To: design team
Subject: kick-off, gantry measuring machine with a two-axis probe head

A metrology integrator that sets up measuring bays in its customers' plants wants a large machine for castings, weldments and vehicle frames. We plan for 25 a year.

- **Measuring space:** 2.5 m across, 5 m along and 2 m high.
- **Work:** up to 1.8 m tall, on fixtures 0.8 m high. It is rolled in from the front on carriers up to 3.2 m wide.
- **Payload:** 4 kg at the end of the vertical axis, or 0.15 kg on the probe head. Probes have an M8 thread.
- **Speed:** at least 300 mm/s on each long axis.
- **Accuracy:** length error to ISO 10360-2 within 0.1 mm anywhere in the space, in a hall at 16 to 26 °C.
- **Bay:** 5.5 m by 7.5 m, and 7.5 m under the raised crane hook. The crane lifts 2 t. The floor takes 9 t in all.
- **Site work:** local masons set the floor fixings. Expect them up to 5 mm out in plan and 4 mm in height.
- **Supplies:** dry air at 6 bar, up to 150 l/min. The integrator brings a 230 V servo cabinet, which must unplug from the machine.
- **Safety:** if power or air fails, nothing may drop on the work or on a person.
- **Cost:** 140,000 euros to build, without the cabinet.

We are a mid-sized machine builder with turning, milling, grinding, sheet-metal, sawing, welding and painting shops, and a long-bed portal mill. Regular suppliers do forgings, castings in several metals, mouldings, extrusions, gears, springs, heat treatment, coatings and printed parts.

Please come back with a layout, the main sizes, and a frank list of what still has to be tested.

## Design

**What the bay asks for**

The probe must reach from 0.8 to 2.6 m above the floor, over 5 m by 2.5 m, and a 3.2 m carrier must pass between the supports. I give the axes 5,200, 2,600 and 2,070 mm between their buffers, so that limit switches can act outside the measured length. The governing load cases are a quick stop of the bridge with the carriage at one end, and loss of air with the ram loaded.

**Beams overhead, and no table**

A granite table under this space would be about 3 x 5.5 x 0.6 m, or 28 t. The floor takes 9 t. A portal on floor rails avoids that, but its legs move: two 2.3 m lengths of 400 mm tube at 121 kg/m add some 560 kg to about 1,100 kg. So four fixed pillars carry two guide beams, and only a low bridge travels. The work stands on the floor.

Pillars 4,200 mm apart on 620 mm plinths leave 3,580 mm for the carrier. The cross beam's underside is at 3,060 mm.

**A frame that is set true on site**

Plinths are cast on site. The pillars stand on bought levelling chocks with 10 mm of lift, and M24 bolts in 38 mm holes let each pillar move 7 mm each way.

The pillars and guide beams are stock S355 hollow section, 400 x 10. Between 16 and 26 °C a beam grows by 3,800 x 11.5e-6 x 10 = 0.44 mm between its pillars. It is therefore bolted at the front only; at the rear it lies on two rollers in a cast-iron block, guided by a pin in a slot. The price is that one front pillar takes the whole drive force of the right beam, and, taken as a cantilever pushed at its head, sways by about 0.09 mm at 1,508 N.

The cross beam is 350 x 10. With 219 kg of carriage and ram in its middle it sags by 2,150 N x 3,995³ / (48 x 210,000 x 2.6e8) = 0.05 mm. A 250 mm tube would sag by 0.15 mm, more than the whole error allowed. The remaining sag repeats, so an error map can remove it.

**Tracks that are welded on, and run on air**

Bought ball rails need grease, and each seat must still be machined over 6 m. Air pads average out small faults in the track and have no stick-slip. I weld flat bars to the tubes, stress-relieve each weldment, mill the bars in line and grind off the last 0.5 mm. The portal mill is in house, which suits the cost aim.

Four pads of 170 x 110 carry the bridge: 1,094 kg x 9.81 / 4 = 2,700 N each on average, against an estimated 5,400 N at touchdown. The worst pad's load, with the carriage at one end and the bridge braking, must still be worked out. The right beam has a guideway 119 mm wide, gripped on both sides by four steel pads. The left track only carries, so the bridge can grow by 0.28 mm from 20 to 26 °C.

**One drive for the bridge**

A drive on each side would remove the skewing moment, but costs a second motor, reducer, amplifier and 5.3 m of rack. The cost aim decides for one, on the right. A scale on each beam shows the controller the skew.

- A 400 W motor gives 1.27 N m x 25 x 0.95 / 0.03 m = 1,005 N at the rack, limited to 1,508 N.
- With the carriage far left, the skew puts about 1,508 x 2.1 / 1.23 = 2,600 N on a guiding pad. With X braking and the pinion's push, I estimate 3,200 N on an inner pad and 4,100 N on an outer one. They touch down at about 4,000 and 5,300 N, provided that the amplifiers build up force over 0.07 s.
- The teeth push the pinion out with 1,508 x tan 20° = 549 N. A swing plate with a 275 N spring on a 175:65 lever holds it in with 740 N, and lets it follow the rack.
- The reducer's shaft sees √(1,508² + 740²) = 1,680 N, so I specify output bearings for 2.5 kN, to be confirmed for a load that acts 33 mm beyond the shaft's shoulder.

X uses the same plate, spring, reducer and pinion with a 200 W motor: 507 N, limited to 760 N.

**A carriage that wraps the beam**

Seven steel pads of 140 x 50 hold the carriage: two on top, three in front, and two behind that press it on. Rack, stops and chain trays go behind the beam, clear of the front tracks and scale.

The ram housing needs seats for twelve pads, wings for the front pads, and a closed ring round the ram. Welding that from plate means many jigs and much distortion. One A356 sand casting, with 1.1° of draft and 2.5 mm of stock on its back, is milled from that back.

**A ram that cannot drop**

The ram is a 120 mm square aluminium extrusion with 7 mm walls, 2,850 mm long. A steel rack along it would bow it as it warms, so a belt drives it from its top. Six pads at each of two levels guide it; those on two faces sit on spring bars, which take up changes in its width.

An air cylinder inside the ram carries 0.43 N/mm² x 691 mm² = 297 N of its 340 N. The motor gives 478 N, so 4 kg more is no burden. If air fails, two opposed 3 kN spring clamps bite. Even at a friction of 0.1 they hold 2 x 3,000 x 0.1 = 600 N, against 340 + 39 = 379 N with the 4 kg on. A 2 kN pair would hold 400 N, and 21 N to spare are too little above people. On 6 bar an 80 mm piston would push with only 0.6 N/mm² x 4,770 mm² = 2,860 N and not open them, so theirs measure 100 mm and push with 0.6 x 7,600 = 4,560 N. Under a shoe the ram's 7 mm wall, taken as a plate clamped along its corner, sees 6 x 3,000 / (π x 7²) = 117 N/mm², against a yield of about 170. All three long axes have motor brakes.

**Covers and head at 25 a year**

Moulding tools would never pay, so five covers are vacuum-formed ABS with 3° of draft. Plates are laser- or plasma-cut. The indexing head is bought: its gear motors, locks and wiring would be a project of their own.

**Cables and air**

Six keyed sockets on the front right pillar take the cabinet's plugs. Cables rise inside that pillar, and three energy chains take them on to the bridge, the carriage and the ram. The Y chain spans up to 2.8 m, so I take links rated for 3.2 m. The 27 pads need about 4 x 8 + 23 x 3.4 = 110 l/min.

**Order on site, and service**

Pillars come first, then the right beam, the left beam, the bridge, its Y drive, and the carriage with its tower and Z drive. The carriage goes on with five of its track pads, and the two rear ones close it round the beam. Then come the X drive, head and covers, and a laser error map. Pads are set by ball-ended studs, all but one with lock nuts; the formed covers come off with M5 screws.

**Check against the brief**

- Measuring space: met; 5,060, 2,520 and 2,040 mm between switches.
- Work: met; the stylus ball reaches from 0.71 to 2.71 m within the measured stroke, and the gate is 3.58 m.
- Payload: met by calculation; with 4 kg and X braking, a side pad of the ram sees 700 + 450 = 1,150 N and touches down at 1,600 N, and 0.15 kg at 97 mm needs 0.14 N m of the head's 0.5. M8 thread: met.
- Speed: met; 377, 377 and 400 mm/s.
- Accuracy and temperature range: to be tested after mapping. Over 5 m, steel grows by 0.35 mm from 20 to 26 °C, so the controller must correct for it by the three thermometers. Under full X braking the lowered ram bends by about 0.3 mm, so points must be taken once it is steady.
- Bay: met; 4.82 x 6.61 m, and 6.21 m high. Lowering the carriage takes the tower to 6.98 m, which leaves 0.5 m for slings.
- Crane and floor: crane met by estimate, 1.4 of 2 t for the heaviest beam. Floor open; the machine on its plinths weighs under 8 t. That leaves at least 1 t of the floor's 9 t for work, fixtures and carrier, whose mass the buyer has to give us.
- Fixings: met; 7 mm in plan, 5 mm up or down.
- Air: 110 l/min, to be tested.
- Unplugging: met; all the cabinet's cables end at the six sockets.
- Power or air failure: to be tested; by calculation the clamps alone hold 600 N at a friction of 0.1, against the loaded ram's 379 N. The test must also show that their shoes leave no dents in the ram.
- Cost: not costed; to be priced against the 140,000 euros before release. One Y drive, stock tube, shared X and Y drive parts and formed covers serve it.

Weak spots that stay open: the bridge needs 67 of the 70 mm between switch and buffer, and 3 mm allow only 8 ms of delay. The switches must trip earlier, for which each end has 30 mm to spare. If a switch fails and it hits a buffer at full speed, guideway pads touch down and their lugs may bend; the machine must then be inspected and mapped again. Longer, softer buffers are needed against that. Only weight holds the bridge down; whether such a hit lifts it isn't worked out yet. The pads' margin depends on the amplifiers' current limit and ramp, and shrinks if the air falls below 6 bar, so the air unit's pressure switch must open above about 6 x 3,200 / 4,000 = 4.8 bar.

design.py (build123d, millimetres) builds the pieces and their assembly, and ends with product, the parts list, where each made piece names the folder of its shop programs. Its other words: bodies: what moves as one, the first standing still; joins: how the copies of a body hold; joints: a tree, each at 0 in the pose drawn; stops: copies that meet at the end of a range; couples: gears, screws, belts and cables; followers: pushed along until they touch; springs: their two ends; cables: drawn only; order: each copy with the way it comes from, and how far; show: about six seconds of the product at work; stands: false if it is held, hung or bolted down; mounted: what a wall, door or bench holds; yearly: how many are made in a year; spec: the ratings, loads, sizes and flows of such a product; drives: what moves each axis; tools: tool points with their payload. Part 1 of 5:

FILE: design.py
"""Gantry measuring machine, 2.5 x 5 x 2 m, with a two-axis probe head."""
import math
from typing import NamedTuple

from build123d import *


# ---------------------------------------------------------------- sizes
Y_STROKE, X_STROKE, Z_STROKE = 5200, 2600, 2070  # they measure 5000, 2500 and 2000; the rest is overtravel
BRIDGE_Y, CARRIAGE_X, RAM_Z, RAM_RISE = -2530, -1150, 2990, 20
HEAD_TURN = 180

# Plinths and pillars
SPAN, BAY = 4200, 3800
PLINTH_W, PLINTH_L, PLINTH_H, PLINTH_EDGE = 620, 760, 525, 15
TUBE, WALL, TUBE_R = 400, 10, 15  # square hollow section of pillars and guide beams
PLATE_W, PLATE_L, PLATE_T, VENT_D = 420, 560, 30, 70
PAD_W = 370
BOLT_X, BOLT_Y, BOLT_HOLE_D = 290, 490, 38  # a pillar can be shifted 7 each way on its bolts, and so can a beam
CHOCK_D, CHOCK_H = 70, 25  # at the middle of their 10 mm of lift
BEAM_Z = 3040
SUPPORT_L, SUPPORT_T, SUPPORT_H = 410, 20, 230
BLOCK, BLOCK_FOOT, BLOCK_R, BLOCK_FLARE, BLOCK_SCREWS = (305, 180, 195), (396, 22), 8, 16, (358, 120)
BLOCK_WALL, BLOCK_TOP, ROLLER_D, ROLLER_L, ROLLER_PITCH, ROLLER_PLAY, GUIDE_PIN_D, GUIDE_PIN_L, PRESS = 20, 42, 30, 80, 150, 0.5, 20, 50, 0.04
SOCKET_Z, SOCKET_PITCH, HAND_HOLE, HAND_HOLE_R, SOCKET_PANEL_T, SOCKET_PANEL_LAP = 900, 50, (300, 180), 20, 6, 25  # service side of the front right pillar
ENTRY_Z, ENTRY_HOLE, ENTRY_HOLE_R, ENTRY_FRAME, ENTRY_SCREWS, ENTRY_PITCH, RISE_Y = 2600, (112, 36), 9, (147, 58, 17), (130, 32), 16, 260  # where the cables leave it
STATION_Z, AIR_UNIT_Z, WALL_SCREWS = 1500, 1200, 90

# Guide beams
LEFT_L, RIGHT_L = 6000, 6600  # the right tube is two lengths, butt-welded
END_T, SLOT_W, SLOT_H, SLOT_R, SLOT_PITCH = 10, 90, 230, 20, 184
CAP_T, CAP_TAB, CAP_SCREWS = 3, 75, 340
# Tracks and seats are welded on as fuller bars, and stress-relieved with their beams. They are milled in line to their named sizes, and then GRIND is ground off.
GRIND, SEAT_OVER = 0.5, 10
GUIDEWAY_BAR, LEFT_TRACK_BAR = (120, 60), (120, 20)
GUIDEWAY_X, LEFT_TRACK_X, Y_RACK_U, Y_STOP_U, TAPE_X = -115, 90, 45, 100, {-1: 167, 1: 150}  # lanes on the beams, to the right of their middles
RACK_SEAT_W, RACK_SEAT_LINE, Y_RACK_SEAT_STOCK, X_RACK_SEAT_STOCK = 25, -5.5, 55, 25  # the rack's screws lie off the middle, so that its teeth overhang
Y_SCALE_SEAT_BAR, TAPE_RISE = (36, 16), 22
BEAM_RIBS, CROSS_RIBS, BEAM_RIB_T, RIB_PLAY, MANHOLE = (650, BAY / 2), (-900, 0, 900), 10, 2, 0.55  # ribs inside the tubes
PLUG_WELD_D, BEAM_PLUG_WELDS, CROSS_PLUG_WELDS, CABLE_HOLE_D = 16, 280, 260, 14


class Buffer(NamedTuple):
    d: float
    height: float
    stud: float
    stud_l: float


class Stop(NamedTuple):
    """A block with its buffer; a limit switch sees the block by trip before the lug meets the buffer."""
    length: float
    side: float
    axis: float
    trip: float
    buffer: Buffer


# At full speed the bridge has 80 J and brakes in 67 mm, the carriage 15 J and 36 mm, the ram 5 J and 8 mm.
Y_STOP, X_STOP = Stop(90, 60, 33, 70, Buffer(50, 45, 12, 18)), Stop(60, 50, 28, 40, Buffer(40, 35, 8, 12))
Z_BUFFER, Z_TRIP, DOG_L, DOG_W, DOG_T = Buffer(30, 20, 8, 10), 15, 40, 12, 2

# Drives
MODULE, PINION_TEETH, PRESSURE = 2, 30, 20
RACK_W, RACK_H, RACK_SCREW_LINE = 20, 20, 10
Y_RACK_TEETH, X_RACK_TEETH, RACK_SCREW_TEETH = 840, 430, 20
PINION_L, PINION_FACE, PINION_HUB, PINION_RECESS_D, PINION_WAY_D = 44, 22, 32, 24, 70
SHAFT_D, SHAFT_SHOULDER, SHAFT_L, KEY_W, KEY_L, KEYWAY, KEYWAY_R = 16, 13, 28, 5, 25, 10.3, 0.5
REDUCER_RATIO, REDUCER_L, REDUCER_FLANGE_D, REDUCER_FLANGE_T, REDUCER_PILOT, REDUCER_PCD = 25, 95, 104, 10, 68, 88
MOTOR_W, MOTOR_PCD, MOTOR_FLANGE_T, MOTOR_L, BRAKE_MOTOR_L, PLUG_OUT, PLUG_BACK = 60, 70, 8, 140, 125, 62, 22
MOTOR_NM, BRAKE_MOTOR_NM, MOTOR_RPM, EFFICIENCY, ROTOR_D, BRAKE_ROTOR_D = 1.27, 0.64, 3000, 0.95, 35, 30
OVERLOAD = 1.5  # the amplifiers' current limit, in rated currents; Y and X take 0.07 s to reach it, so that no air pad touches down
Y_PINION_V, X_PINION_X = -150, 0
SWING_STOCK, SWING_PLAY, SWING_REACH, SWING_REAR, SWING_EDGE, PIVOT_D, SWING_LIFT = 12, 0.16, 65, 68, 15, 10, 1
MESH_SPRING_X, SWING_ARM, SPRING_BLOCK, SPRING_GAP = -110, 16, (40, 20, 15), 4
SPRING_D, SPRING_WIRE, SPRING_COILS, SPRING_L, SPRING_FREE = 12, 2.4, 16, 52, 63.5  # 24 N/mm, 275 N
BELT_PITCH, PULLEY_TEETH, BELT_W, BELT_T, BELT_V, Z_PULLEY_Z, IDLER_Z = 5, 40, 20, 1.5, 75, 3590, 6035  # AT5
PULLEY_D, PULLEY_FLANGE_D, PULLEY_FACE, PULLEY_FLANGE_T = 62.45, 66, 22, 1.5
STIRRUP, STIRRUP_WALL, STIRRUP_R, STIRRUP_RISE, STIRRUP_SCREWS = (40, 40, 120), 5, 7.5, 12, 22
BELT_BLOCK, BELT_BLOCK_SCREWS, BELT_CLAMP_T, BELT_CLAMP_SCREWS = (20, 45, 80), 14, 10, (30, 50)

# Bridge; v runs rearward from the middle of the cross beam
CROSS, CROSS_Z, CROSS_LEFT, CROSS_RIGHT = 350, 3060, -1860, 1800
X_TRACK_BAR, LEDGE_W, LEDGE_RISE, SCALE_SEAT_BAR, SCALE_Z = (60, 15), 90, 16, (25, 12), 3275
TOP_TRACK_V, REAR_TRACK_Z, X_STOP_V, X_STOP_Z, CROSS_CABLE_V, CROSS_CABLE_X = -70, 3320, 280, 3370, 130, (-1830, 1720)
DECK_T, DECK_RISE, SADDLE_RISE = 20, {-1: 59, 1: 79}, 20
LEFT_CHEEK_L, LEFT_DECK_L, LEFT_DECK_X = 450, 600, (35, 300)
ARM_W, ARM_T, ARM_FOOT, ARM_L, ARM_NOSE, BAND_T, BAND_R, BAND_INSET = 80, 12, 400, 1190, 165, 4, 6, 7
RIGHT_DECK_L, RIGHT_DECK_U = 1350, (-300, 210)

# Covers, vacuum-formed; the sizes are those of the inside at the rim, and the walls what forming leaves of the sheet
COVER_DRAFT, COVER_R, COVER_EDGE, COVER_MARGIN, COVER_HOLE_D, RIM_GAP = 3, 36, 14, 7, 6.6, 1
DRIVE_COVER_U, DRIVE_COVER_V, DRIVE_COVER_H, DRIVE_COVER_BEVEL, DRIVE_COVER_T = (-225, 305), (-450, 460), 253, (190, 50), 3.2
CABLE_HOOD_U, CABLE_HOOD_V = -440, 85
LEFT_COVER_L, LEFT_COVER_H, LEFT_COVER_T = 560, 97, 3
TAB_W, TAB_T, TAB_FOOT, TAB_H, TAB_SCREW_H = 30, 4, 30, 34, 22
SHEET_T = 2

# Trays and energy chains
TRAY_L, TRAY_H, TRAY_T, TRAY_R, TRAY_SCREWS, BRACKET_PITCH = 1550, 60, 2, 2, 50, 1300
BRACKET_L, BRACKET_W, BRACKET_H, BRACKET_T = 100, 50, 50, 8
LANE_OUT, X_LANE_V, X_BRACKET_BAR, CHAIN_PLAY = 55, 365, (40, 20), 4
Y_TRAY_MID, X_TRAY_MID, Y_CHAIN_V, CHAIN_LEAD, CABLE_PITCH = 750, 0, 100, 75, 12
LINK_L, LINK_BASE, LINK_GAP, BEND_LINKS = 50, 5, 10, 8
SLOT_WAY_W, SLOT_WAY_L = 28, 80  # where a bundle of cables passes a plate


class Chain(NamedTuple):
    width: float
    height: float
    band: float
    radius: float
    leg: float


CHAIN, Z_CHAIN = Chain(95, 64, 10, 125, 165), Chain(24.5, 20, 3, 105.25, 23)
CHANNEL_W, CHANNEL_H, CHANNEL_T = 35, 20, 2.5
Z_BRACKET_T, Z_BRACKET_W, Z_BRACKET_FOOT, Z_BRACKET_H, Z_CABLE_RISE, Z_LINK_RISE = 4, 30, 45, 105, 35, 80

# Scales, switches and boards
TAPE_W, TAPE_T, TAPE_OVER, TAPE_CLAMP = 8, 0.3, 60, (30, 20, 6)
READER_L, READER_W, READER_H, READER_GAP, READER_SCREWS = 40, 16, 19, 1, 28
X_READER_X, Z_READER_Z, Y_SPACER_T = 150, 3454, 20
SENSOR_D, SENSOR_L, SENSOR_GAP, Z_SENSOR_V, Z_SENSOR_LEVELS = 12, 60, 2, 36, (3410, 3540)
THERMOMETER_H, BEAM_THERMOMETER_Y, CROSS_THERMOMETER_AT, RAM_THERMOMETER_AT = 14, 330, (1720, 60), (-44, 6)
BOARD_L, BOARD_W, BOARD_T, BOARD_SCREWS, STANDOFF_H = 120, 80, 1.6, (110, 70), 10
BRIDGE_BOARD_AT, CARRIAGE_BOARD_AT = (100, 235), (-120, 70)
BOARD_PLUGS = {"trunk": (0, 30), "reader 1": (-32, -32), "reader 2": (-4, -32), "limit 1": (18, -32), "limit 2": (31, -32), "limit 3": (44, -32), "limit 4": (40, 32),
               "head": (-50, 0), "air": (50, 0), "temperature": (50, 16)}
PLUG_H = 9
EARTH_IN, EARTH_OUT, EARTH_DROP, PANEL_EARTH_DROP, BRIDGE_EARTH_AT, CARRIAGE_EARTH_AT = 18, 22, 160, 60, (150, -260), (170, 150)

# Carriage
RAM_V, HOUSING, HOUSING_T, HOUSING_Z, HOUSING_H = -335, 200, 10, 3060, 710
WINDOWS = ((18, 111), (155, 250), (286, 372), (416, 530), (574, 685))  # lower and upper edges, from the housing's foot
WINDOW_W, WINDOW_R, SIDE_WINDOW_W = 136, 20, 120
WING_W, WING_T, WING_FOOT, WING_LOW, WING_TOP, WING_STRUT, NECK_W, WING_R = 610, 20, 140, 277, 429, 550, 300, 14
WING_ROOT, WING_RIB_T, WING_RIB_H, WING_EDGE, STRUT_W, HOOP_T, HOOP_OUT, HOUSING_R, ROOM_R = 118, 14, 22, 4, 22, 14, 7, 18, 20
CAST_DRAFT, CAST_STOCK, CAST_FILLET, SPOT_STOCK, CORE_PRINT = 1.1, 2.5, 3, 2, 70  # a wall is cast fuller by SPOT_STOCK, and milled where something seats
EAR_T, EAR_X, EAR_H, EAR_SCREWS = 15, (90, 150), 160, ((128, 125), (128, 70), (180, 16), (275, 16))
GUSSET_X, GUSSET_L, GUSSET_H, GUSSET_T = 100, 110, 150, 10
APRON_SLOT_X, APRON_SLOT_Z = 122, 640
AIR_BLOCK_AT, AIR_BLOCK, AIR_BLOCK_SCREWS = (110, 25), (50, 90, 60), 106
CARRIAGE_COVER_V, CARRIAGE_COVER_D, CARRIAGE_COVER_FACE, CARRIAGE_COVER_T, COVER_POSTS = -193, 312, 326, 3, (80, (215, 606))
CARRIAGE_COVER_HALF = ((210, -26), (319, 225), (319, 445), (210, 560), (210, 890))  # half widths, and heights from the housing's foot
COLLAR_L, COLLAR_R, COLLAR_STUB = 9, 6, 70
HOOD_V, HOOD_H, HOOD_REAR_W, HOOD_REAR_TOP, HOOD_T = (-189.5, 425), (450, 250), 550, 230, 2.8

# Air bearings
PAD_L, PAD_B, PAD_T, AIR_GAP, PAD_LEVELS, PAD_PAIR = 80, 50, 22, 0.05, (68, 640), 66
BALL_D, BALL_Z, PORT_X, PORT_DEEP, KEEPER_Y, KEEPER_D, HOSE_HOLE_D = 10, 18, 28, 6, 17, 6, 14
JET_D, JET_L, JET_BORE, JET_FEED_D, JET_PITCH, GALLERY_D, GALLERY_Z = 3, 4, 0.2, 2, 34, 5, 7.5
GROOVE_LOOP, GROOVE_R, GROOVE_DEEP = (22, 26), 4, 0.1  # V grooves of 90 degrees; they hold so little air that no pad hammers
PAD_SPRING_L, PAD_SPRING_W, PAD_SPRING_T, PAD_SPRING_SCREWS = 176, 30, 6, 160
STUD_D, STUD_L, FITTING_L, INLET_L = 12, 44, 14, 18
MANIFOLD_W, MANIFOLD_H, MANIFOLD_V, MANIFOLD_Z, MANIFOLD_LINE = 30, 35, (-60, 48), 3550, 18
HOSE_PITCH, MANIFOLD_SCREWS, MANIFOLD_SCREW_Z, HOSE_LEVEL, HOSE_STEP = 12, (-50, 38), 11, 24, 5
BRAKE_V, BRAKE_Z, BRAKE_D, BRAKE_L, BRAKE_SHOE_D = -38, 3410, 108, 74, 18
BRAKE_NECK, BRAKE_BORE, BRAKE_PISTON, BRAKE_STROKE = 24, 100, (41, 49), 2  # heights are from the housing's wall


class Pad(NamedTuple):
    """An air pad that runs on a track, with its ball-ended stud and the stud's nut."""
    name: str
    length: float
    width: float
    t: float
    loop: tuple
    jet_pitch: float
    ball_z: float
    ball: float
    stud: float
    pitch: float
    stud_l: float
    stud_name: str
    nut_name: str
    jet_count: int = 2
    loop_gap: float = 16
    plugged: bool = False  # its gallery runs right through, and is plugged at the far end


# The three narrow ones are of steel, so that they stay flat on their balls. At 6 bar and on a film of 0.009 they bear 1250 N, 1850 N and 2250 N, and the wide one 3300 N;
# they touch down at 2700 N, 4000 N, 5300 N and 5400 N.
GUIDE_PAD = Pad("Guide pad", 140, 50, 22, (50, 26), 36, 22, BALL_D, STUD_D, 1, STUD_L, "Ball stud", "Lock nut")
GUIDEWAY_PAD = GUIDE_PAD._replace(name="Guideway pad", width=55, t=32, loop=(25, 45), jet_pitch=35, ball_z=26, jet_count=4, loop_gap=10, plugged=True)
OUTER_PAD = GUIDEWAY_PAD._replace(name="Outer guideway pad", length=200, t=42, loop=(40, 45), jet_pitch=50, ball_z=36)
BRIDGE_PAD = Pad("Bridge pad", 170, 110, 32, (58, 74), 36, 28, 16, 20, 1.5, 52, "Bridge stud", "Bridge lock nut")
TRACK_GALLERY_D, TRACK_GALLERY_Z, KEEPER_X, PAD_PLAY, PAD_PLUG_L = 9, 10, -40, 4, 8
LEFT_PADS, RIGHT_PADS, GUIDING_PAD_RISE = 400, 1160, 32  # distances between the bridge's pads
GUIDING_PADS = {-1: (GUIDEWAY_PAD, 1230), 1: (OUTER_PAD, 1140)}  # and between those on each side of the guideway
WING_PADS, REAR_PADS, LOW_PAD_LEVEL = 460, 300, 27  # and the carriage's
PAD_CAP_LAP, Y_PAD_CAP_T, X_PAD_CAP_T, PAD_LUG_X, Y_PAD_LUG_PLAY, X_PAD_LUG_GAP, PAD_LUG_END, Y_PAD_LUG_T, X_PAD_LUG_T = 20, 20, 15, (-55, 25), 2, 30, 24, 10, 20
X_STOP_LUGS, X_NOTCH_X, DECK_HOSE_V = 310, 115, 320
DISTRIBUTOR, DISTRIBUTOR_LINE, DISTRIBUTOR_SCREWS, OUTLET_PITCH, OUTLET_H = (120, 30, 48), 35, 136, 13, 56
BRIDGE_DISTRIBUTOR_U, CARRIAGE_DISTRIBUTOR_AT = 10, (105, 235)

# Tower
TOWER_W, TOWER_D, BASE_T, POST_L, HEAD_T = 320, 290, 10, 2370, 15
POST_W, POST_T, POST_R, PANEL_R, PANEL_LIP, PANEL_SCREW_X, PANEL_SCREW_PITCH, PANEL_LAP = 40, 25, 3, 3, 16, 130, 520, 10
TOWER_CAP_H, TOWER_CAP_T, TOWER_CAP_R, TOWER_CAP_EDGE, TOWER_CAP_DRAFT, TOWER_CAP_PLAY, CAP_POST_X, CAP_POST_H = 60, 2.1, 13, 12, 3, 5, 80, 45  # 3 mm sheet, as forming thins it

# Ram and counterbalance
RAM, RAM_WALL, RAM_EDGE, RAM_L, RAM_CORNER, RAM_SCREWS = 120, 7, 2, 2850, 15, 100
RAM_PLAY, BELT_PLAY = 4, 3
FOOT_W, FOOT_T, COLLAR_T, COLLAR_RINGS, TOP_T = 136, 10, 10, 3, 15
Z_BUFFER_AT, EAR_W, RAM_CABLE_X, RAM_CABLE_D = (40, 115), 40, -40, 22
BARREL_D, BARREL_L, NOSE_D, NOSE_L, ROD_D, JOINT_L, ROD_THREAD = 38, 2160, 30, 30, 12, 45, 18

# Probe head and its adapter
ADAPTER_D, ADAPTER_H, ADAPTER_SKIRT, ADAPTER_TIP_D, ADAPTER_DOME, ADAPTER_FLOOR = 112, 70, 30, 80, 60, 10
SPIGOT_D, SPIGOT_H, ADAPTER_ROOM_D, ADAPTER_SCREWS = 76, 3, 68, 66
HEAD_PILOT_D, HEAD_PILOT_H, HEAD_PCD, HEAD_PIN_D, HEAD_SOCKET_D, HEAD_SOCKET_H = 40, 5, 56, 4, 14, 18
NECK_TOP_D, NECK_D, NECK_RIM, NECK_CONE, HEAD_GAP = 72, 54, 8, 9, 0.5
TILT_DROP, WRIST_W, WRIST_T, WRIST_TOP, LID_T = 170, 56, 62, 46, 2
SPINDLE_D, SPINDLE_L, THRUST_D, THRUST_L = 20, 35, 30, 8
HOLDER_D, HOLDER_T, HOLDER_R, PROBE_Z, PROBE_D, PROBE_L, STYLUS_L, RUBY_D = 60, 30, 8, 16, 13.2, 38, 30, 5  # a short stylus, which clears the ram at every tilt
PROBE_FLAT_D, PROBE_FLAT, HEAD_NM, HEAD_SPEED = 14, 1, 0.5, 40

# Cables and hoses
POWER_D, LEAD_D, HEAD_CABLE_D, THIN_LEAD_D, MAIN_HOSE_D, HOSE_D, PAD_HOSE_D, BEND = 10, 4, 5, 3, 8, 6, 4, 3.6
SOCKET_IN, ELBOW_OUT, ELBOW_UP, BRAKE_PORT, BARREL_PORT, AIR_PORT_H, AIR_PORT_PITCH = 18, 10, 16, (40, 62), (-36, -30), 68, 14

# ---------------------------------------------------------------- what follows from the sizes
UP, DOWN, LEFT, RIGHT, FORE, AFT = (0, 0, 1), (0, 0, -1), (-1, 0, 0), (1, 0, 0), (0, -1, 0), (0, 1, 0)
ON, UNDER = (Align.CENTER, Align.CENTER, Align.MIN), (Align.CENTER, Align.CENTER, Align.MAX)
SIDES = (-1, 1)
COARSE = {3: 0.5, 4: 0.7, 5: 0.8, 6: 1, 8: 1.25, 10: 1.5, 12: 1.75, 24: 3}
CLEAR = {3: 3.4, 4: 4.5, 5: 5.5, 6: 6.6, 8: 9, 10: 11, 12: 14.5, 24: 26}
POINT = math.tan(math.radians(31))  # height of a drill's point, by its radius

PILLAR_Z = PLINTH_H + PLATE_T + CHOCK_H + PLATE_T
HEAD_Z = BEAM_Z - PLATE_T - CHOCK_H - PLATE_T
SUPPORT_Z = BEAM_Z - SUPPORT_H - SUPPORT_T
BEAM_TOP, CROSS_TOP = BEAM_Z + TUBE, CROSS_Z + CROSS
LEFT_DECK_Z, Y_DECK_Z, X_DECK_Z = BEAM_TOP + DECK_RISE[-1], BEAM_TOP + DECK_RISE[1], CROSS_TOP + SADDLE_RISE
Y_DECK_TOP, X_DECK_TOP = Y_DECK_Z + DECK_T, X_DECK_Z + DECK_T
CROSS_L, CROSS_MID = CROSS_RIGHT - CROSS_LEFT, (CROSS_RIGHT + CROSS_LEFT) / 2
TRACK_V = CROSS / 2 + X_TRACK_BAR[1] - GRIND  # the faces of the upright tracks, before and behind the middle
LEDGE_Z = CROSS_TOP + LEDGE_RISE - LEDGE_W / 2
X_RACK_V = (CROSS + RACK_SEAT_W) / 2 - RACK_SEAT_LINE
APRON_V = RAM_V + HOUSING / 2 - HOUSING_T + WING_T  # the ram housing's rear face
TOOTH, PINION_R = math.pi * MODULE, MODULE * PINION_TEETH / 2
PINION_OFF, PULLEY_R = RACK_SCREW_LINE + PINION_R, BELT_PITCH * PULLEY_TEETH / (2 * math.pi)
SWING_T = SWING_STOCK - SWING_PLAY
BELT_BACK_X = PULLEY_R - PULLEY_D / 2 - BELT_T  # of the run that the ram is clamped to, whose pitch line lies behind the ram's middle
Y_LANE_U = TUBE / 2 + LANE_OUT
COVER_LEAN, CAST_LEAN = math.tan(math.radians(COVER_DRAFT)), math.tan(math.radians(CAST_DRAFT))
BASE_Z = HOUSING_Z + HOUSING_H
POST_Z = BASE_Z + BASE_T
TOWER_TOP = POST_Z + POST_L
PANEL_L = POST_L + 2 * PANEL_LAP
INNER_W, INNER_D = TOWER_W - 2 * SHEET_T, TOWER_D - 2 * SHEET_T
RAM_TOP = FOOT_T + RAM_L
Z_RUN_V = INNER_D / 2 - POST_T - CHANNEL_T - Z_CHAIN.height / 2 - 0.25
NECK_L = TILT_DROP - WRIST_TOP - ADAPTER_H - HEAD_GAP


def row(pitch, count, mid=0):
    return [mid + (k - (count - 1) / 2) * pitch for k in range(count)]


def corners(dx, dy, x=0, y=0):
    return [(x + a * dx / 2, y + b * dy / 2) for a in SIDES for b in SIDES]


def ring(pcd, start, x=0, y=0):
    return [(x + pcd / 2 * math.cos(math.radians(a)), y + pcd / 2 * math.sin(math.radians(a))) for a in range(start, start + 360, 90)]


def at(z, spots):
    return [(x, y, z) for x, y in spots]


def switch_places(stop, lugs=0):
    return [s * ((lugs + stop.length) / 2 + stop.buffer.height + stop.trip) for s in SIDES]


def rack_screws(teeth):
    return row(RACK_SCREW_TEETH * TOOTH, math.ceil(teeth / RACK_SCREW_TEETH))


BOLTS = corners(BOLT_X, BOLT_Y)
POSTS = corners(INNER_W - POST_W, INNER_D - POST_T)
PANEL_LEVELS = row(PANEL_SCREW_PITCH, 5)
PAD_FACE = RAM / 2 + AIR_GAP
PADS = {RIGHT: (0,), FORE: row(-PAD_PAIR, 2), LEFT: (0,), AFT: row(PAD_PAIR, 2)}  # the ram's faces, and the places along x on each; right and front are sprung
HOSE_PORTS = row(HOSE_PITCH, 6, -HOSE_PITCH / 2)
Y_TRAYS, X_TRAYS = row(TRAY_L, 3, Y_TRAY_MID), row(TRAY_L, 2, X_TRAY_MID)
Y_BRACKETS, X_BRACKETS = ([t + s * BRACKET_PITCH / 2 for t in trays for s in SIDES] for trays in (Y_TRAYS, X_TRAYS))
ANCHOR = 2  # the bracket that also holds a chain's fixed end


# ---------------------------------------------------------------- holes, sections and teeth
class Bore(NamedTuple):
    """A drilled hole; with a pitch it is tapped."""
    at: tuple
    along: tuple
    d: float
    depth: float
    pitch: float = 0
    blind: bool = False


def drilled(d, spots, depth, along=DOWN, blind=False):
    return [Bore(p, along, d, depth, 0, blind) for p in spots]


def tapped(size, spots, depth, along=DOWN, blind=False, pitch=0):
    return [Bore(p, along, size, depth, pitch or COARSE[size], blind) for p in spots]


def core_of(hole):
    """Diameter and full depth of the drill that goes before the tap."""
    return round((hole.d - hole.pitch) * 10 + 0.01) / 10, hole.depth + 2 * hole.pitch


def cut_holes(holes):
    """Sinks the holes into the part that is being built."""
    for kind in dict.fromkeys(h[1:] for h in holes):
        same = [h for h in holes if h[1:] == kind]
        h = same[0]
        mouths = [Plane(s.at, z_dir=-Vector(h.along)) for s in same]
        with Locations(*mouths):
            Cylinder(h.d / 2, h.depth, align=UNDER, mode=Mode.SUBTRACT)
        if h.blind:
            d, depth = core_of(h) if h.pitch else (h.d, h.depth)
            with Locations(*mouths):
                Cylinder(d / 2, depth, align=UNDER, mode=Mode.SUBTRACT)
            with Locations(*[m.offset(-depth) for m in mouths]):
                Cone(0, d / 2, d / 2 * POINT, align=UNDER, mode=Mode.SUBTRACT)


def outline(points, radius=0):
    with BuildSketch() as shape:
        with BuildLine():
            Polyline(*points, close=True)
        make_face()
        if radius:
            fillet(shape.vertices(), radius)
    return shape.sketch


def oblong(left, right, low, high):
    return [(left, low), (right, low), (right, high), (left, high)]


def mirrored(half):
    return [*half, *[(-x, y) for x, y in reversed(half)]]


def folded(points, t, r):
    """The section of a sheet whose middle follows the points, bent to the inner radius r."""
    with BuildSketch() as section:
        with BuildLine():
            FilletPolyline(*points, radius=r + t / 2)
        trace(line_width=t)
    return section.sketch


def facing(point, out, across=None):
    """A place at the point, with its z along out and its x along across."""
    return Location(Plane(point, x_dir=across, z_dir=out))


def drafted(section, low, high, angle):
    """A section, which is true at z = 0, drawn from low to high with draft."""
    with BuildPart() as body:
        with BuildSketch(Plane.XY.offset(low)):
            add(section)
            if low:
                offset(amount=-low * math.tan(math.radians(angle)))
        extrude(amount=high - low, taper=angle)
    return body.part


def grown(points, radius, grow):
    """An outline with round corners, grown all round."""
    with BuildSketch() as shape:
        add(outline(points, radius))
        if grow:
            offset(amount=grow)
    return shape.sketch


def creases(part):
    """The sharp edges of a solid, as two lists: its ridges and its inside corners."""
    sides, ridges, valleys = {}, [], []
    for face in part.faces():
        for edge in face.edges():
            sides.setdefault(edge, []).append(face.normal_at(edge @ 0.5))
    for edge, normals in sides.items():
        if normals[0].get_angle(normals[-1]) > 3:
            (ridges if normals[0].cross(normals[-1]).dot(edge % 0.5) > 0 else valleys).append(edge)
    return ridges, valleys


def blended(*parts):
    """The parts of a casting, joined with fillets."""
    with BuildPart() as body:
        add(parts)
        fillet(creases(body.part)[1], CAST_FILLET)
    return body.part


def involute_wheel(module, teeth):
    """Involute teeth of full thickness, the first on +x."""
    pitch = module * teeth / 2
    base, root, tip = pitch * math.cos(math.radians(PRESSURE)), pitch - 1.25 * module, pitch + module

    def roll(r):
        angle = math.acos(min(1, base / r))
        return math.tan(angle) - angle

    def flank(r, k, side):
        angle = 2 * math.pi * k / teeth + side * (math.pi / (2 * teeth) + roll(pitch) - roll(r))
        return r * math.cos(angle), r * math.sin(angle)

    low = max(base, root)
    steps = ([root] if root < base else []) + [low + (tip - low) * k / 5 for k in range(6)]
    return outline([p for k in range(teeth) for p in [flank(r, k, -1) for r in steps] + [flank(r, k, 1) for r in reversed(steps)]])


def turned(points):
    """The half section of a turned piece, from (radius, height) points."""
    return Plane.XZ * outline(points)


# ---------------------------------------------------------------- pillars
PLINTH_HOLES = tapped(24, at(PLINTH_H, BOLTS), 50)


def make_plinth():  # cast on site round four steel anchor sockets, which are drawn as its threads
    with BuildPart() as plinth:
        Box(PLINTH_W, PLINTH_L, PLINTH_H, align=ON)
        chamfer(plinth.edges().filter_by(Axis.Z), PLINTH_EDGE)
        cut_holes(PLINTH_HOLES)
    return plinth.part


ANCHOR_PLATE_HOLES = drilled(CLEAR[24], at(PLATE_T, BOLTS), PLATE_T)


def make_anchor_plate():  # holds the four sockets in their places while the plinth is cast
    with BuildPart() as plate:
        Box(PLINTH_W, PLINTH_L, PLATE_T, align=ON)
        chamfer(plate.edges().filter_by(Axis.Z), PLINTH_EDGE)
        cut_holes(ANCHOR_PLATE_HOLES)
    return plate.part


def make_pillar_plate():
    with BuildPart() as plate:
        with BuildSketch():
            RectangleRounded(PLATE_W, PLATE_L, 10)
            Circle(VENT_D / 2, mode=Mode.SUBTRACT)
            with Locations(*BOLTS):
                Circle(BOLT_HOLE_D / 2, mode=Mode.SUBTRACT)
        extrude(amount=PLATE_T)
    return plate.part


def hollow_section(size):
    with BuildSketch() as section:
        RectangleRounded(size, size, TUBE_R)
        RectangleRounded(size - 2 * WALL, size - 2 * WALL, TUBE_R - WALL, mode=Mode.SUBTRACT)
    return section.sketch


def make_front_pillar():
    with BuildPart() as pillar:
        extrude(hollow_section(TUBE), HEAD_Z - PILLAR_Z)
    return pillar.part


class Socket(NamedTuple):
    """A panel socket: its thread in the panel, the size of its plug, and the angle of its key."""
    thread: float
    pitch: float
    plug: float
    key: float


SOCKETS = {"Stop socket": Socket(16, 1.5, 12, 0), "Carriage trunk socket": Socket(25, 1, 20, 0), "X motor socket": Socket(25, 1.5, 23, 80),
           "Z motor socket": Socket(25, 1.5, 23, 120), "Bridge trunk socket": Socket(25, 1, 20, 30), "Y motor socket": Socket(25, 1.5, 23, 0)}
SOCKET_X = row(-SOCKET_PITCH, len(SOCKETS))
SOCKET_PANEL_AT, ENTRY_AT, STATION_AT, AIR_UNIT_AT, PILLAR_EARTH_AT = (
    (x, TUBE / 2, z - PILLAR_Z) for x, z in ((0, SOCKET_Z), (0, ENTRY_Z), (SOCKET_X[4], STATION_Z), (SOCKET_X[0], AIR_UNIT_Z), (SOCKET_X[2], SOCKET_Z - EARTH_DROP)))
WALL_SPOTS = [(x, y, z + s * WALL_SCREWS / 2) for x, y, z in (STATION_AT, AIR_UNIT_AT) for s in SIDES]
SOCKET_PANEL_SPOTS = corners(*[side + SOCKET_PANEL_LAP for side in HAND_HOLE])
PILLAR_OPENINGS = {"hand hole": (SOCKET_PANEL_AT, HAND_HOLE, HAND_HOLE_R), "cable entry": (ENTRY_AT, ENTRY_HOLE, ENTRY_HOLE_R)}
SERVICE_PILLAR_HOLES = (tapped(5, WALL_SPOTS + [(x, TUBE / 2, ENTRY_AT[2] + z) for x, z in corners(*ENTRY_SCREWS)], WALL, FORE)
                        + tapped(6, [PILLAR_EARTH_AT, *[(x, TUBE / 2, SOCKET_PANEL_AT[2] + z) for x, z in SOCKET_PANEL_SPOTS]], WALL, FORE)
                        + drilled(24, [STATION_AT, AIR_UNIT_AT], WALL, FORE))


def make_service_pillar():  # the cables are drawn in with their plugs on, from the entry down to the hand hole
    with BuildPart() as pillar:
        extrude(hollow_section(TUBE), HEAD_Z - PILLAR_Z)
        for middle, size, radius in PILLAR_OPENINGS.values():
            with BuildSketch(Plane(middle, x_dir=LEFT, z_dir=AFT)):
                RectangleRounded(*size, radius)
            extrude(amount=-WALL, mode=Mode.SUBTRACT)
        cut_holes(SERVICE_PILLAR_HOLES)
    return pillar.part


PANEL_EARTH_AT = (-SOCKET_X[3], -PANEL_EARTH_DROP, SOCKET_PANEL_T)
SOCKET_PANEL_HOLES = ([h for x, socket in zip(SOCKET_X, SOCKETS.values()) for h in tapped(socket.thread, [(-x, 0, SOCKET_PANEL_T)], SOCKET_PANEL_T, pitch=socket.pitch)]
                      + tapped(6, [PANEL_EARTH_AT], SOCKET_PANEL_T))


def make_socket_panel():  # is wired in the open, and then closes the hand hole
    with BuildPart() as panel:
        with BuildSketch():
            RectangleRounded(*[side + 2 * SOCKET_PANEL_LAP for side in HAND_HOLE], 10)
            with Locations(*SOCKET_PANEL_SPOTS):
                Circle(CLEAR[6] / 2, mode=Mode.SUBTRACT)
        extrude(amount=SOCKET_PANEL_T)
        cut_holes(SOCKET_PANEL_HOLES)
    return panel.part


def make_rear_pillar():
    with BuildPart() as pillar:
        extrude(hollow_section(TUBE), SUPPORT_Z - PILLAR_Z)
    return pillar.part


BLOCK_SPOTS = corners(*BLOCK_SCREWS)
SUPPORT_FOOT_HOLES = tapped(12, at(SUPPORT_T, BLOCK_SPOTS), SUPPORT_T)


def make_support_foot():
    with BuildPart() as foot:
        with BuildSketch():
            RectangleRounded(PLATE_W, SUPPORT_L, 10)
        extrude(amount=SUPPORT_T)
        cut_holes(SUPPORT_FOOT_HOLES)
    return foot.part


SOLE_T = PLATE_T - GRIND
ROLLER_Z, ROLLER_X = SUPPORT_H - SOLE_T - ROLLER_D / 2, row(ROLLER_PITCH, 2)
ROLLER_POCKET, PIN_SLOT, POCKET_R = (ROLLER_L + 6, ROLLER_D + 2 * ROLLER_PLAY), (GUIDE_PIN_D + 0.1, GUIDE_PIN_D + 16), 6
BLOCK_SEAT_Z, BLOCK_SEAT_D = BLOCK_FOOT[1] - SPOT_STOCK, 22
BLOCK_HOLES = drilled(CLEAR[12], at(BLOCK_SEAT_Z, BLOCK_SPOTS), BLOCK_SEAT_Z)


def block_outside():
    """The bearing block as it is cast, with its stock and without its hollow."""
    (length, width, height), (foot, t), top = BLOCK, BLOCK_FOOT, BLOCK[2] + CAST_STOCK

    def leaning(half, low, high):
        return [(half - z * CAST_LEAN, z) for z in (low, high)]

    with BuildPart() as block:
        with BuildSketch(Plane.XZ) as side:
            add(outline(mirrored(leaning(foot / 2, -CAST_STOCK, t) + leaning(length / 2, t, top))))
            steps = side.vertices().group_by(Axis.Y)[1].sort_by(Axis.X)
            fillet(steps[1:3], BLOCK_FLARE)
            fillet([v for v in side.vertices() if abs(v.X) > foot / 2 - 1 and v.Y > 0], BLOCK_R + 2)
        extrude(amount=width, both=True)
        extrude(Plane.YZ * outline(mirrored(leaning(width / 2, -CAST_STOCK, top))), foot, both=True, mode=Mode.INTERSECT)
        fillet([e for e in creases(block.part)[0] if 0 < e.center().Z < height], BLOCK_R)
    return block.part


def block_room():
    with BuildPart() as room:
        with BuildSketch(Plane.XY.offset(-CAST_STOCK)):
            RectangleRounded(BLOCK[0] - 2 * BLOCK_WALL, BLOCK[1] - 2 * BLOCK_WALL, 20)
        extrude(amount=BLOCK[2] - BLOCK_TOP + CAST_STOCK, taper=CAST_DRAFT)
        fillet(room.edges().group_by(Axis.Z)[-1], 10)
    return room.part


def make_bearing_block():  # two rollers in its top carry a beam's rear end and let it grow with the warmth, and a slot guides it
    with BuildPart() as block:
        add(block_outside())
        add(block_room(), mode=Mode.SUBTRACT)
        Box(2 * BLOCK[0], 2 * BLOCK[1], BLOCK[2], align=ON, mode=Mode.INTERSECT)
        with BuildSketch(Plane.XY.offset(ROLLER_Z - ROLLER_D / 2)):
            with Locations(*[(x, 0) for x in ROLLER_X]):
                RectangleRounded(*ROLLER_POCKET, POCKET_R)
            RectangleRounded(*PIN_SLOT, POCKET_R)
        extrude(amount=ROLLER_D, mode=Mode.SUBTRACT)
        cut_holes(BLOCK_HOLES + drilled(BLOCK_SEAT_D, at(BLOCK_SEAT_Z, BLOCK_SPOTS), BLOCK_FLARE, UP))
    return block.part


SOLE_HOLES = drilled(GUIDE_PIN_D, [(0, 0, 0)], SOLE_T, UP)


def make_bearing_sole():
    with BuildPart() as sole:
        with BuildSketch():
            RectangleRounded(*BLOCK[:2], BLOCK_R)
        extrude(amount=SOLE_T)
        cut_holes(SOLE_HOLES)
    return sole.part


# ---------------------------------------------------------------- guide beams
BEAM_PAD_HOLES = tapped(24, at(PLATE_T, BOLTS), PLATE_T)


def make_beam_pad():
    with BuildPart() as pad:
        with BuildSketch():
            RectangleRounded(PAD_W, PLATE_L, 10)
            Circle(VENT_D / 2, mode=Mode.SUBTRACT)
        extrude(amount=PLATE_T)
        cut_holes(BEAM_PAD_HOLES)
    return pad.part


LEFT_BEAM_L, HALF_BEAM_L = LEFT_L - 2 * END_T, RIGHT_L / 2 - END_T


def plug_welds(tube, spots):
    """Holes in a tube's top and bottom, through which a rib is welded; the weld fills them, and is ground flush."""
    return [h for s in SIDES for h in drilled(PLUG_WELD_D, at(s * tube / 2, spots), WALL, (0, 0, -s))]


def beam_holes(end, middle=0):
    """The holes in the front or rear half of a guide beam, for a tube whose middle lies at y = middle."""
    return plug_welds(TUBE, [(u, end * y - middle) for y in BEAM_RIBS for u in row(BEAM_PLUG_WELDS, 2)])


ENTRY_X = row(-ENTRY_PITCH, 7)
BEAM_THERMOMETER_AT = (ENTRY_X[-1], BEAM_THERMOMETER_Y + (HALF_BEAM_L - BAY) / 2, -TUBE / 2)
LEFT_BEAM_HOLES = beam_holes(-1) + beam_holes(1)
RIGHT_FRONT_HOLES = beam_holes(-1, -HALF_BEAM_L / 2) + tapped(5, [BEAM_THERMOMETER_AT], WALL, UP)
RIGHT_REAR_HOLES = beam_holes(1, HALF_BEAM_L / 2)


def guide_tube(length, holes):
    with BuildPart() as beam:
        extrude(Plane.XZ * hollow_section(TUBE), length / 2, both=True)
        cut_holes(holes)
    return beam.part


def make_left_beam():
    return guide_tube(LEFT_BEAM_L, LEFT_BEAM_HOLES)


def make_right_beam_front():
    return guide_tube(HALF_BEAM_L, RIGHT_FRONT_HOLES)


def make_right_beam_rear():
    return guide_tube(HALF_BEAM_L, RIGHT_REAR_HOLES)


def rib_outline(tube):  # a rib slides in on the tube's floor
    with BuildSketch() as rib:
        with Locations((0, -RIB_PLAY / 2)):
            Rectangle(tube - 2 * WALL - 2 * RIB_PLAY, tube - 2 * WALL - RIB_PLAY)
        chamfer(rib.vertices(), 15)
        Circle(MANHOLE * tube / 2, mode=Mode.SUBTRACT)
    return rib.sketch


def make_beam_rib():
    with BuildPart() as rib:
        extrude(rib_outline(TUBE), BEAM_RIB_T)
    return rib.part


END_PLATE_HOLES = tapped(6, at(END_T, corners(CAP_SCREWS, CAP_SCREWS)), END_T)


def make_end_plate():
    with BuildPart() as plate:
        with BuildSketch():
            RectangleRounded(TUBE, TUBE, 6)
            with GridLocations(SLOT_PITCH, 0, 2, 1):
                RectangleRounded(SLOT_W, SLOT_H, SLOT_R, mode=Mode.SUBTRACT)
        extrude(amount=END_T)
        cut_holes(END_PLATE_HOLES)
    return plate.part


def make_end_cap():  # its tab closes the view on the track
    h = TUBE / 2
    with BuildPart() as cap:
        with BuildSketch():
            add(outline([(-h, -h), (h, -h), (h, h + CAP_TAB), (0, h + CAP_TAB), (0, h), (-h, h)], 4))
            with Locations(*corners(CAP_SCREWS, CAP_SCREWS)):
                Circle(CLEAR[6] / 2, mode=Mode.SUBTRACT)
        extrude(amount=CAP_T)
    return cap.part


class Track(NamedTuple):
    """A welded bar whose face is milled and ground in line; so are the sides that it names."""
    length: float
    bar: tuple
    sides: tuple = ()
    holes: list = ()

    @property
    def width(self):
        return self.bar[0] - GRIND * len(self.sides)

    @property
    def height(self):
        return self.bar[1] - GRIND


def rack_seat(teeth, stock):
    return Track(teeth * TOOTH, (RACK_SEAT_W, stock), holes=tapped(5, [(x, RACK_SEAT_LINE, stock - GRIND) for x in rack_screws(teeth)], 12, blind=True))


def track_bar(track):
    with BuildPart() as bar:
        Box(track.length, track.width, track.height, align=ON)
        cut_holes(track.holes)
    return bar.part


Y_TAPE_L, Z_TAPE_L = Y_STROKE + 2 * TAPE_OVER, Z_STROKE + 2 * TAPE_OVER
GUIDEWAY, LEFT_TRACK = Track(HALF_BEAM_L, GUIDEWAY_BAR, SIDES), Track(LEFT_BEAM_L, LEFT_TRACK_BAR)
Y_RACK_SEAT, X_RACK_SEAT = rack_seat(Y_RACK_TEETH, Y_RACK_SEAT_STOCK), rack_seat(X_RACK_TEETH, X_RACK_SEAT_STOCK)
Y_SCALE_SEAT = Track(Y_TAPE_L + 2 * SEAT_OVER, Y_SCALE_SEAT_BAR, (1,))


def make_guideway():  # carries the bridge's right end and guides it by both sides; two lengths are butt-welded and ground as one
    return track_bar(GUIDEWAY)


def make_left_track():  # only carries, so that the bridge is free to grow
    return track_bar(LEFT_TRACK)


def make_y_rack_seat():
    return track_bar(Y_RACK_SEAT)


def make_y_scale_seat():  # stands on edge; the right tape is on its side, the left one on its top, where the bridge's free end moves across it
    return track_bar(Y_SCALE_SEAT)


def stop_holes(stop):
    return tapped(stop.buffer.stud, [(stop.length / 2, 0, stop.axis)], stop.buffer.stud_l + 3, LEFT, blind=True)

def stop_block(stop):  # carries a buffer and trips a limit switch; under a deck it is the lug that meets the buffer
    with BuildPart() as block:
        Box(stop.length, stop.side, stop.side, align=ON)
        cut_holes(stop_holes(stop))
    return block.part


def make_y_stop_block():
    return stop_block(Y_STOP)


def make_x_stop_block():
    with BuildPart() as block:
        Box(X_STOP.length, X_STOP.side, X_STOP.side, align=ON)
    return block.part


X_STOP_REACH = X_STOP_V + X_STOP.side / 2 - CROSS / 2
X_STOP_ARM_HOLES = [h for s in SIDES for h in tapped(X_STOP.buffer.stud, [(s * X_STOP.length / 2, X_STOP_V - CROSS / 2, X_STOP.axis)], X_STOP.buffer.stud_l + 3, (-s, 0, 0), blind=True)]


def make_x_stop_arm():  # reaches out behind the cross beam, past the rack and the pads; it is tapped for a buffer on either side
    with BuildPart() as arm:
        Box(X_STOP.length, X_STOP_REACH, X_STOP.side, align=(Align.CENTER, Align.MIN, Align.MIN))
        cut_holes(X_STOP_ARM_HOLES)
    return arm.part


X_BRACKET_L = X_LANE_V + LANE_OUT - CROSS / 2
X_TRAY_BRACKET_HOLES = tapped(5, [(0, y, 0) for y in row(TRAY_SCREWS, 2, X_LANE_V - CROSS / 2)], 12, UP, blind=True)


def make_x_tray_bracket():
    with BuildPart() as bracket:
        Box(X_BRACKET_BAR[0], X_BRACKET_L, X_BRACKET_BAR[1], align=(Align.CENTER, Align.MIN, Align.MIN))
        cut_holes(X_TRAY_BRACKET_HOLES)
    return bracket.part


TRAY_BRACKET_HOLES = tapped(5, [(0, y, 0) for y in row(TRAY_SCREWS, 2, LANE_OUT)], BRACKET_T, UP)


def make_tray_bracket():
    t = BRACKET_T
    with BuildPart() as bracket:
        extrude(Plane.YZ * outline([(0, 0), (BRACKET_L, 0), (BRACKET_L, t), (t, t), (t, BRACKET_H), (0, BRACKET_H)]), BRACKET_W / 2, both=True)
        cut_holes(TRAY_BRACKET_HOLES)
    return bracket.part


TRAY_HALF = (CHAIN.width + CHAIN_PLAY + TRAY_T) / 2
TRAY_SECTION = [(-TRAY_HALF, TRAY_H), (-TRAY_HALF, TRAY_T / 2), (TRAY_HALF, TRAY_T / 2), (TRAY_HALF, TRAY_H)]
TRAY_HOLES = drilled(CLEAR[5], at(TRAY_T, corners(BRACKET_PITCH, TRAY_SCREWS)), TRAY_T)


def make_tray():
    with BuildPart() as tray:
        extrude(Plane.YZ * folded(TRAY_SECTION, TRAY_T, TRAY_R), TRAY_L / 2, both=True)
        cut_holes(TRAY_HOLES)
    return tray.part


# ---------------------------------------------------------------- bridge
CROSS_BEAM_HOLES = (plug_welds(CROSS, [(x - CROSS_MID, v) for x in CROSS_RIBS for v in row(CROSS_PLUG_WELDS, 2)])
                    + tapped(5, [(CROSS_THERMOMETER_AT[0] - CROSS_MID, CROSS_THERMOMETER_AT[1], CROSS / 2)], WALL)
                    + drilled(CABLE_HOLE_D, [(x - CROSS_MID, CROSS_CABLE_V, CROSS / 2) for x in CROSS_CABLE_X], WALL))


def make_cross_beam():
    with BuildPart() as beam:
        extrude(Plane.YZ * hollow_section(CROSS), CROSS_L / 2, both=True)
        cut_holes(CROSS_BEAM_HOLES)
    return beam.part


def make_cross_rib():
    with BuildPart() as rib:
        extrude(rib_outline(CROSS), BEAM_RIB_T)
    return rib.part


LEDGE, X_TRACK = Track(CROSS_L, (LEDGE_W, X_TRACK_BAR[1])), Track(CROSS_L, X_TRACK_BAR)
SCALE_SEAT = Track(CROSS_L - 4 * SEAT_OVER, SCALE_SEAT_BAR)
X_TAPE_L = SCALE_SEAT.length - 2 * TAPE_CLAMP[0]


def make_ledge():  # the upper front track
    return track_bar(LEDGE)


def make_x_track():  # the lower front track, and those on the top and at the rear
    return track_bar(X_TRACK)


def make_x_rack_seat():
    return track_bar(X_RACK_SEAT)


def make_scale_seat():
    return track_bar(SCALE_SEAT)


CHEEK_H = Y_DECK_Z - CROSS_Z


def make_left_cheek():
    w = LEFT_CHEEK_L / 2
    with BuildPart() as cheek:
        extrude(outline(mirrored([(w, LEFT_DECK_Z - CROSS_Z), (w, 0)]), 5), DECK_T, dir=UP)
    return cheek.part


ARM_HALF = [(ARM_L / 2, CHEEK_H), (ARM_L / 2, CHEEK_H - ARM_NOSE), (ARM_FOOT / 2, 0)]


def make_arm_cheek():
    with BuildPart() as cheek:
        extrude(outline(mirrored(ARM_HALF)), ARM_T, dir=UP)
    return cheek.part


BAND_SHIFT = BAND_INSET * math.tan(math.atan2(CHEEK_H - ARM_NOSE, (ARM_L - ARM_FOOT) / 2) / 2)
BAND_NOSE = BAND_INSET * math.tan(math.atan2((ARM_L - ARM_FOOT) / 2, CHEEK_H - ARM_NOSE) / 2)
BAND_SECTION = mirrored([(ARM_L / 2 - BAND_INSET, CHEEK_H), (ARM_L / 2 - BAND_INSET, CHEEK_H - ARM_NOSE + BAND_NOSE), (ARM_FOOT / 2 - BAND_SHIFT, BAND_INSET)])
BAND_W = ARM_W - 2 * ARM_T


def make_arm_band():  # closes the right arm between its cheeks
    with BuildPart() as band:
        extrude(Plane.YZ * folded(BAND_SECTION, BAND_T, BAND_R), BAND_W / 2, both=True)
    return band.part


def jets(pad):
    return [(x, 0) for x in row(pad.jet_pitch, pad.jet_count)]


def loops(pad):
    return [(x, 0) for x in row(pad.loop[0] + pad.loop_gap, pad.jet_count)]


def pad_port(pad, end=1):
    return end * pad.length / 2, 0, TRACK_GALLERY_Z


def pad_gallery(pad):
    """The bore that feeds the jets, with the threads of its fitting and its plug."""
    near, far = [pad_port(pad)], [pad_port(pad, -1)]
    port = tapped(10, near, 8, LEFT, blind=True, pitch=1)
    if pad.plugged:
        return drilled(TRACK_GALLERY_D, near, pad.length, LEFT) + port + tapped(10, far, PAD_PLUG_L + 3, RIGHT, blind=True, pitch=1)
    return drilled(TRACK_GALLERY_D, near, (pad.length + pad.jet_pitch + JET_FEED_D) / 2 + 1, LEFT, blind=True) + port


def track_pad_holes(pad):
    socket, apex = pad.ball + (0.1 if pad.ball < 13 else 0.25), pad.ball_z - pad.ball / 2 / math.sin(math.radians(59))
    return (pad_gallery(pad) + drilled(JET_FEED_D, at(0, jets(pad)), TRACK_GALLERY_Z - 2, UP, blind=True) + tapped(5, [(KEEPER_X, 0, pad.t)], 12, blind=True)
            + drilled(socket, [(0, 0, pad.t)], pad.t - apex - socket / 2 * POINT, blind=True))


def cut_grooves(loop, middles, feeds):
    """Engraves the pad that is being built. Each jet feeds a loop of its own by a groove across it, which keeps the pad level on its ball."""
    vee = Plane.XZ * outline([(-GROOVE_DEEP, 0), (GROOVE_DEEP, 0), (0, GROOVE_DEEP)])
    with BuildSketch(mode=Mode.PRIVATE) as ring_line:
        RectangleRounded(*loop, GROOVE_R)
    for middle, feed in zip(middles, feeds):
        sweep(Pos(middle) * Pos(loop[0] / 2, 0) * vee, Pos(middle) * ring_line.wire(), mode=Mode.SUBTRACT)
        extrude(Pos(feed) * vee, loop[1] / 2, both=True, mode=Mode.SUBTRACT)


def track_pad(pad):
    with BuildPart() as body:
        Box(pad.length, pad.width, pad.t, align=ON)
        cut_grooves(pad.loop, loops(pad), jets(pad))
        cut_holes(drilled(JET_D, at(0, jets(pad)), GROOVE_DEEP + JET_L, UP) + track_pad_holes(pad))
    return body.part


def make_guide_pad():
    return track_pad(GUIDE_PAD)


def make_guideway_pad():  # takes the moment of the Y drive, which pulls at one end of the bridge
    return track_pad(GUIDEWAY_PAD)


def make_outer_guideway_pad():  # takes the push of the mesh spring as well
    return track_pad(OUTER_PAD)


def make_bridge_pad():
    return track_pad(BRIDGE_PAD)


def stud_holes(pad, z, t, spot=(0, 0), way=(1, 0)):
    """Holes from height z in a wall for a track pad's stud and keeper; the pad's port looks along way."""
    keeper = [c + KEEPER_X * w for c, w in zip(spot, way)]
    return tapped(pad.stud, [(*spot, z)], t, pitch=pad.pitch) + drilled(KEEPER_D + 1, [(*keeper, z)], t)


Y_PAD_CAP_HOLES, X_PAD_CAP_HOLES = stud_holes(BRIDGE_PAD, Y_PAD_CAP_T, Y_PAD_CAP_T), stud_holes(GUIDE_PAD, X_PAD_CAP_T, X_PAD_CAP_T)


def pad_cap(pad, t, holes):  # bridges the notch in which a pad lies, so that the deck stays low
    with BuildPart() as cap:
        with BuildSketch():
            RectangleRounded(pad.length, pad.width + 2 * (PAD_PLAY + PAD_CAP_LAP), 8)
        extrude(amount=t)
        cut_holes(holes)
    return cap.part


def make_y_pad_cap():
    return pad_cap(BRIDGE_PAD, Y_PAD_CAP_T, Y_PAD_CAP_HOLES)


def make_x_pad_cap():
    return pad_cap(GUIDE_PAD, X_PAD_CAP_T, X_PAD_CAP_HOLES)


Y_PAD_LUG_H, X_PAD_LUG_H, PAD_LUG_SCREWS = DECK_RISE[1] - GUIDING_PAD_RISE, X_DECK_Z - REAR_TRACK_Z, row(50, 2, sum(PAD_LUG_X) / 2)
Y_PAD_LUG_HOLES = stud_holes(GUIDEWAY_PAD, Y_PAD_LUG_T, Y_PAD_LUG_T)
X_PAD_LUG_HOLES = stud_holes(GUIDE_PAD, X_PAD_LUG_T, X_PAD_LUG_T) + tapped(8, [(x, X_PAD_LUG_H, X_PAD_LUG_T / 2) for x in PAD_LUG_SCREWS], 18, FORE, blind=True)


def pad_lug(height, t, holes):  # hangs from a deck; its own spring keeps the pad's preload
    with BuildPart() as lug:
        with Locations((PAD_LUG_X[0], -PAD_LUG_END, 0)):
            Box(PAD_LUG_X[1] - PAD_LUG_X[0], PAD_LUG_END + height, t, align=Align.MIN)
        cut_holes(holes)
    return lug.part


def make_y_pad_lug():
    return pad_lug(Y_PAD_LUG_H, Y_PAD_LUG_T, Y_PAD_LUG_HOLES)


def make_x_pad_lug():
    return pad_lug(X_PAD_LUG_H, X_PAD_LUG_T, X_PAD_LUG_HOLES)


TAB_V = -TAB_T / 2 * (math.hypot(1, COVER_LEAN) + COVER_LEAN)
TAB_SECTION = [(-TAB_FOOT, TAB_T / 2), (TAB_V, TAB_T / 2), (TAB_V - (TAB_H - TAB_T / 2) * COVER_LEAN, TAB_H)]
TAB_SEAT = facing((0, -TAB_SCREW_H * COVER_LEAN, TAB_SCREW_H), (0, 1, COVER_LEAN), LEFT)


def hole_at(seat, wall):
    """The mouth and the way of a hole that is drilled through a wall, toward a seat."""
    mouth = (seat * Pos(0, 0, wall)).position
    return [tuple(mouth)], wall, tuple(round(c, 6) for c in ((seat * Pos(0, 0, wall - 1)).position - mouth))


TAB_HOLES = tapped(5, *hole_at(TAB_SEAT * Pos(0, 0, -TAB_T), TAB_T))


def make_cover_tab():  # leans with the wall that it holds, which stands on y = 0
    with BuildPart() as tab:
        extrude(Plane.YZ * folded(TAB_SECTION, TAB_T, TAB_T), TAB_W / 2, both=True)
        cut_holes(TAB_HOLES)
    return tab.part


def tabs(*rims):
    """Places of tabs, from a point of a cover's rim and the way that its wall looks there, in degrees from +y."""
    return [Pos(x, y, 0) * Rot(0, 0, angle) for x, y, angle in rims]


def tab_holes(places, wall):
    return [h for place in places for h in drilled(COVER_HOLE_D, *hole_at(place * TAB_SEAT, wall))]


def cover_form(plan, profile, edge, grow, below):
    """The room in a cover, grown all round and drawn on below its rim: a drafted plan, cut down to a profile in x and z, with its edges rounded."""
    with BuildPart() as form:
        add(drafted(grown(plan, COVER_R, grow), -below, max(z for _, z in profile) + 10, COVER_DRAFT))
        extrude(Plane.XZ * grown(profile, COVER_R, grow), 2 * SPAN, both=True, mode=Mode.INTERSECT)
        fillet([e for e in creases(form.part)[0] if e.center().Z > 0], edge + grow)
    return form.part


def formed_shell(form, wall, holes):  # it hangs on its screws, with its trimmed rim just clear
    with BuildPart() as shell:
        add(form(wall, 5))
        add(form(0, 10), mode=Mode.SUBTRACT)
        split(bisect_by=Plane.XY.offset(RIM_GAP))
        cut_holes(holes)
    return shell.part


READER_TOP = READER_GAP + READER_H
READER_MID = READER_GAP + READER_H / 2
Y_READER_AT = {-1: (TAPE_X[-1], Y_SCALE_SEAT.width + READER_MID), 1: (TAPE_X[1] + READER_MID, TAPE_RISE)}  # their middles, from the middle of a beam's top
SPACER_X = {-1: TAPE_X[-1], 1: TAPE_X[1] + READER_TOP + Y_SPACER_T / 2}
READER_CABLE_AT = {s: (u, READER_L + 8) for s, (u, _) in Y_READER_AT.items()}
LEFT_READER_SCREWS = [(SPACER_X[-1], v) for v in row(READER_SCREWS, 2)]
DROP_U = CROSS_CABLE_X[1] - SPAN / 2
LEFT_CABLE_HOLES = [READER_CABLE_AT[-1], (CROSS_CABLE_X[0] + SPAN / 2, CROSS_CABLE_V), (LEFT_TRACK_X, 0)]
RIGHT_CABLE_HOLES = [READER_CABLE_AT[1], (DROP_U, CROSS_CABLE_V), *[(GUIDEWAY_X, s * DECK_HOSE_V) for s in SIDES]]
LEFT_DECK_HOLES = ([h for s in SIDES for h in stud_holes(BRIDGE_PAD, DECK_T, DECK_T, (LEFT_TRACK_X, s * LEFT_PADS / 2), (0, -s))]
                   + drilled(CLEAR[4], at(DECK_T, LEFT_READER_SCREWS), DECK_T) + drilled(CABLE_HOLE_D, at(DECK_T, LEFT_CABLE_HOLES), DECK_T))
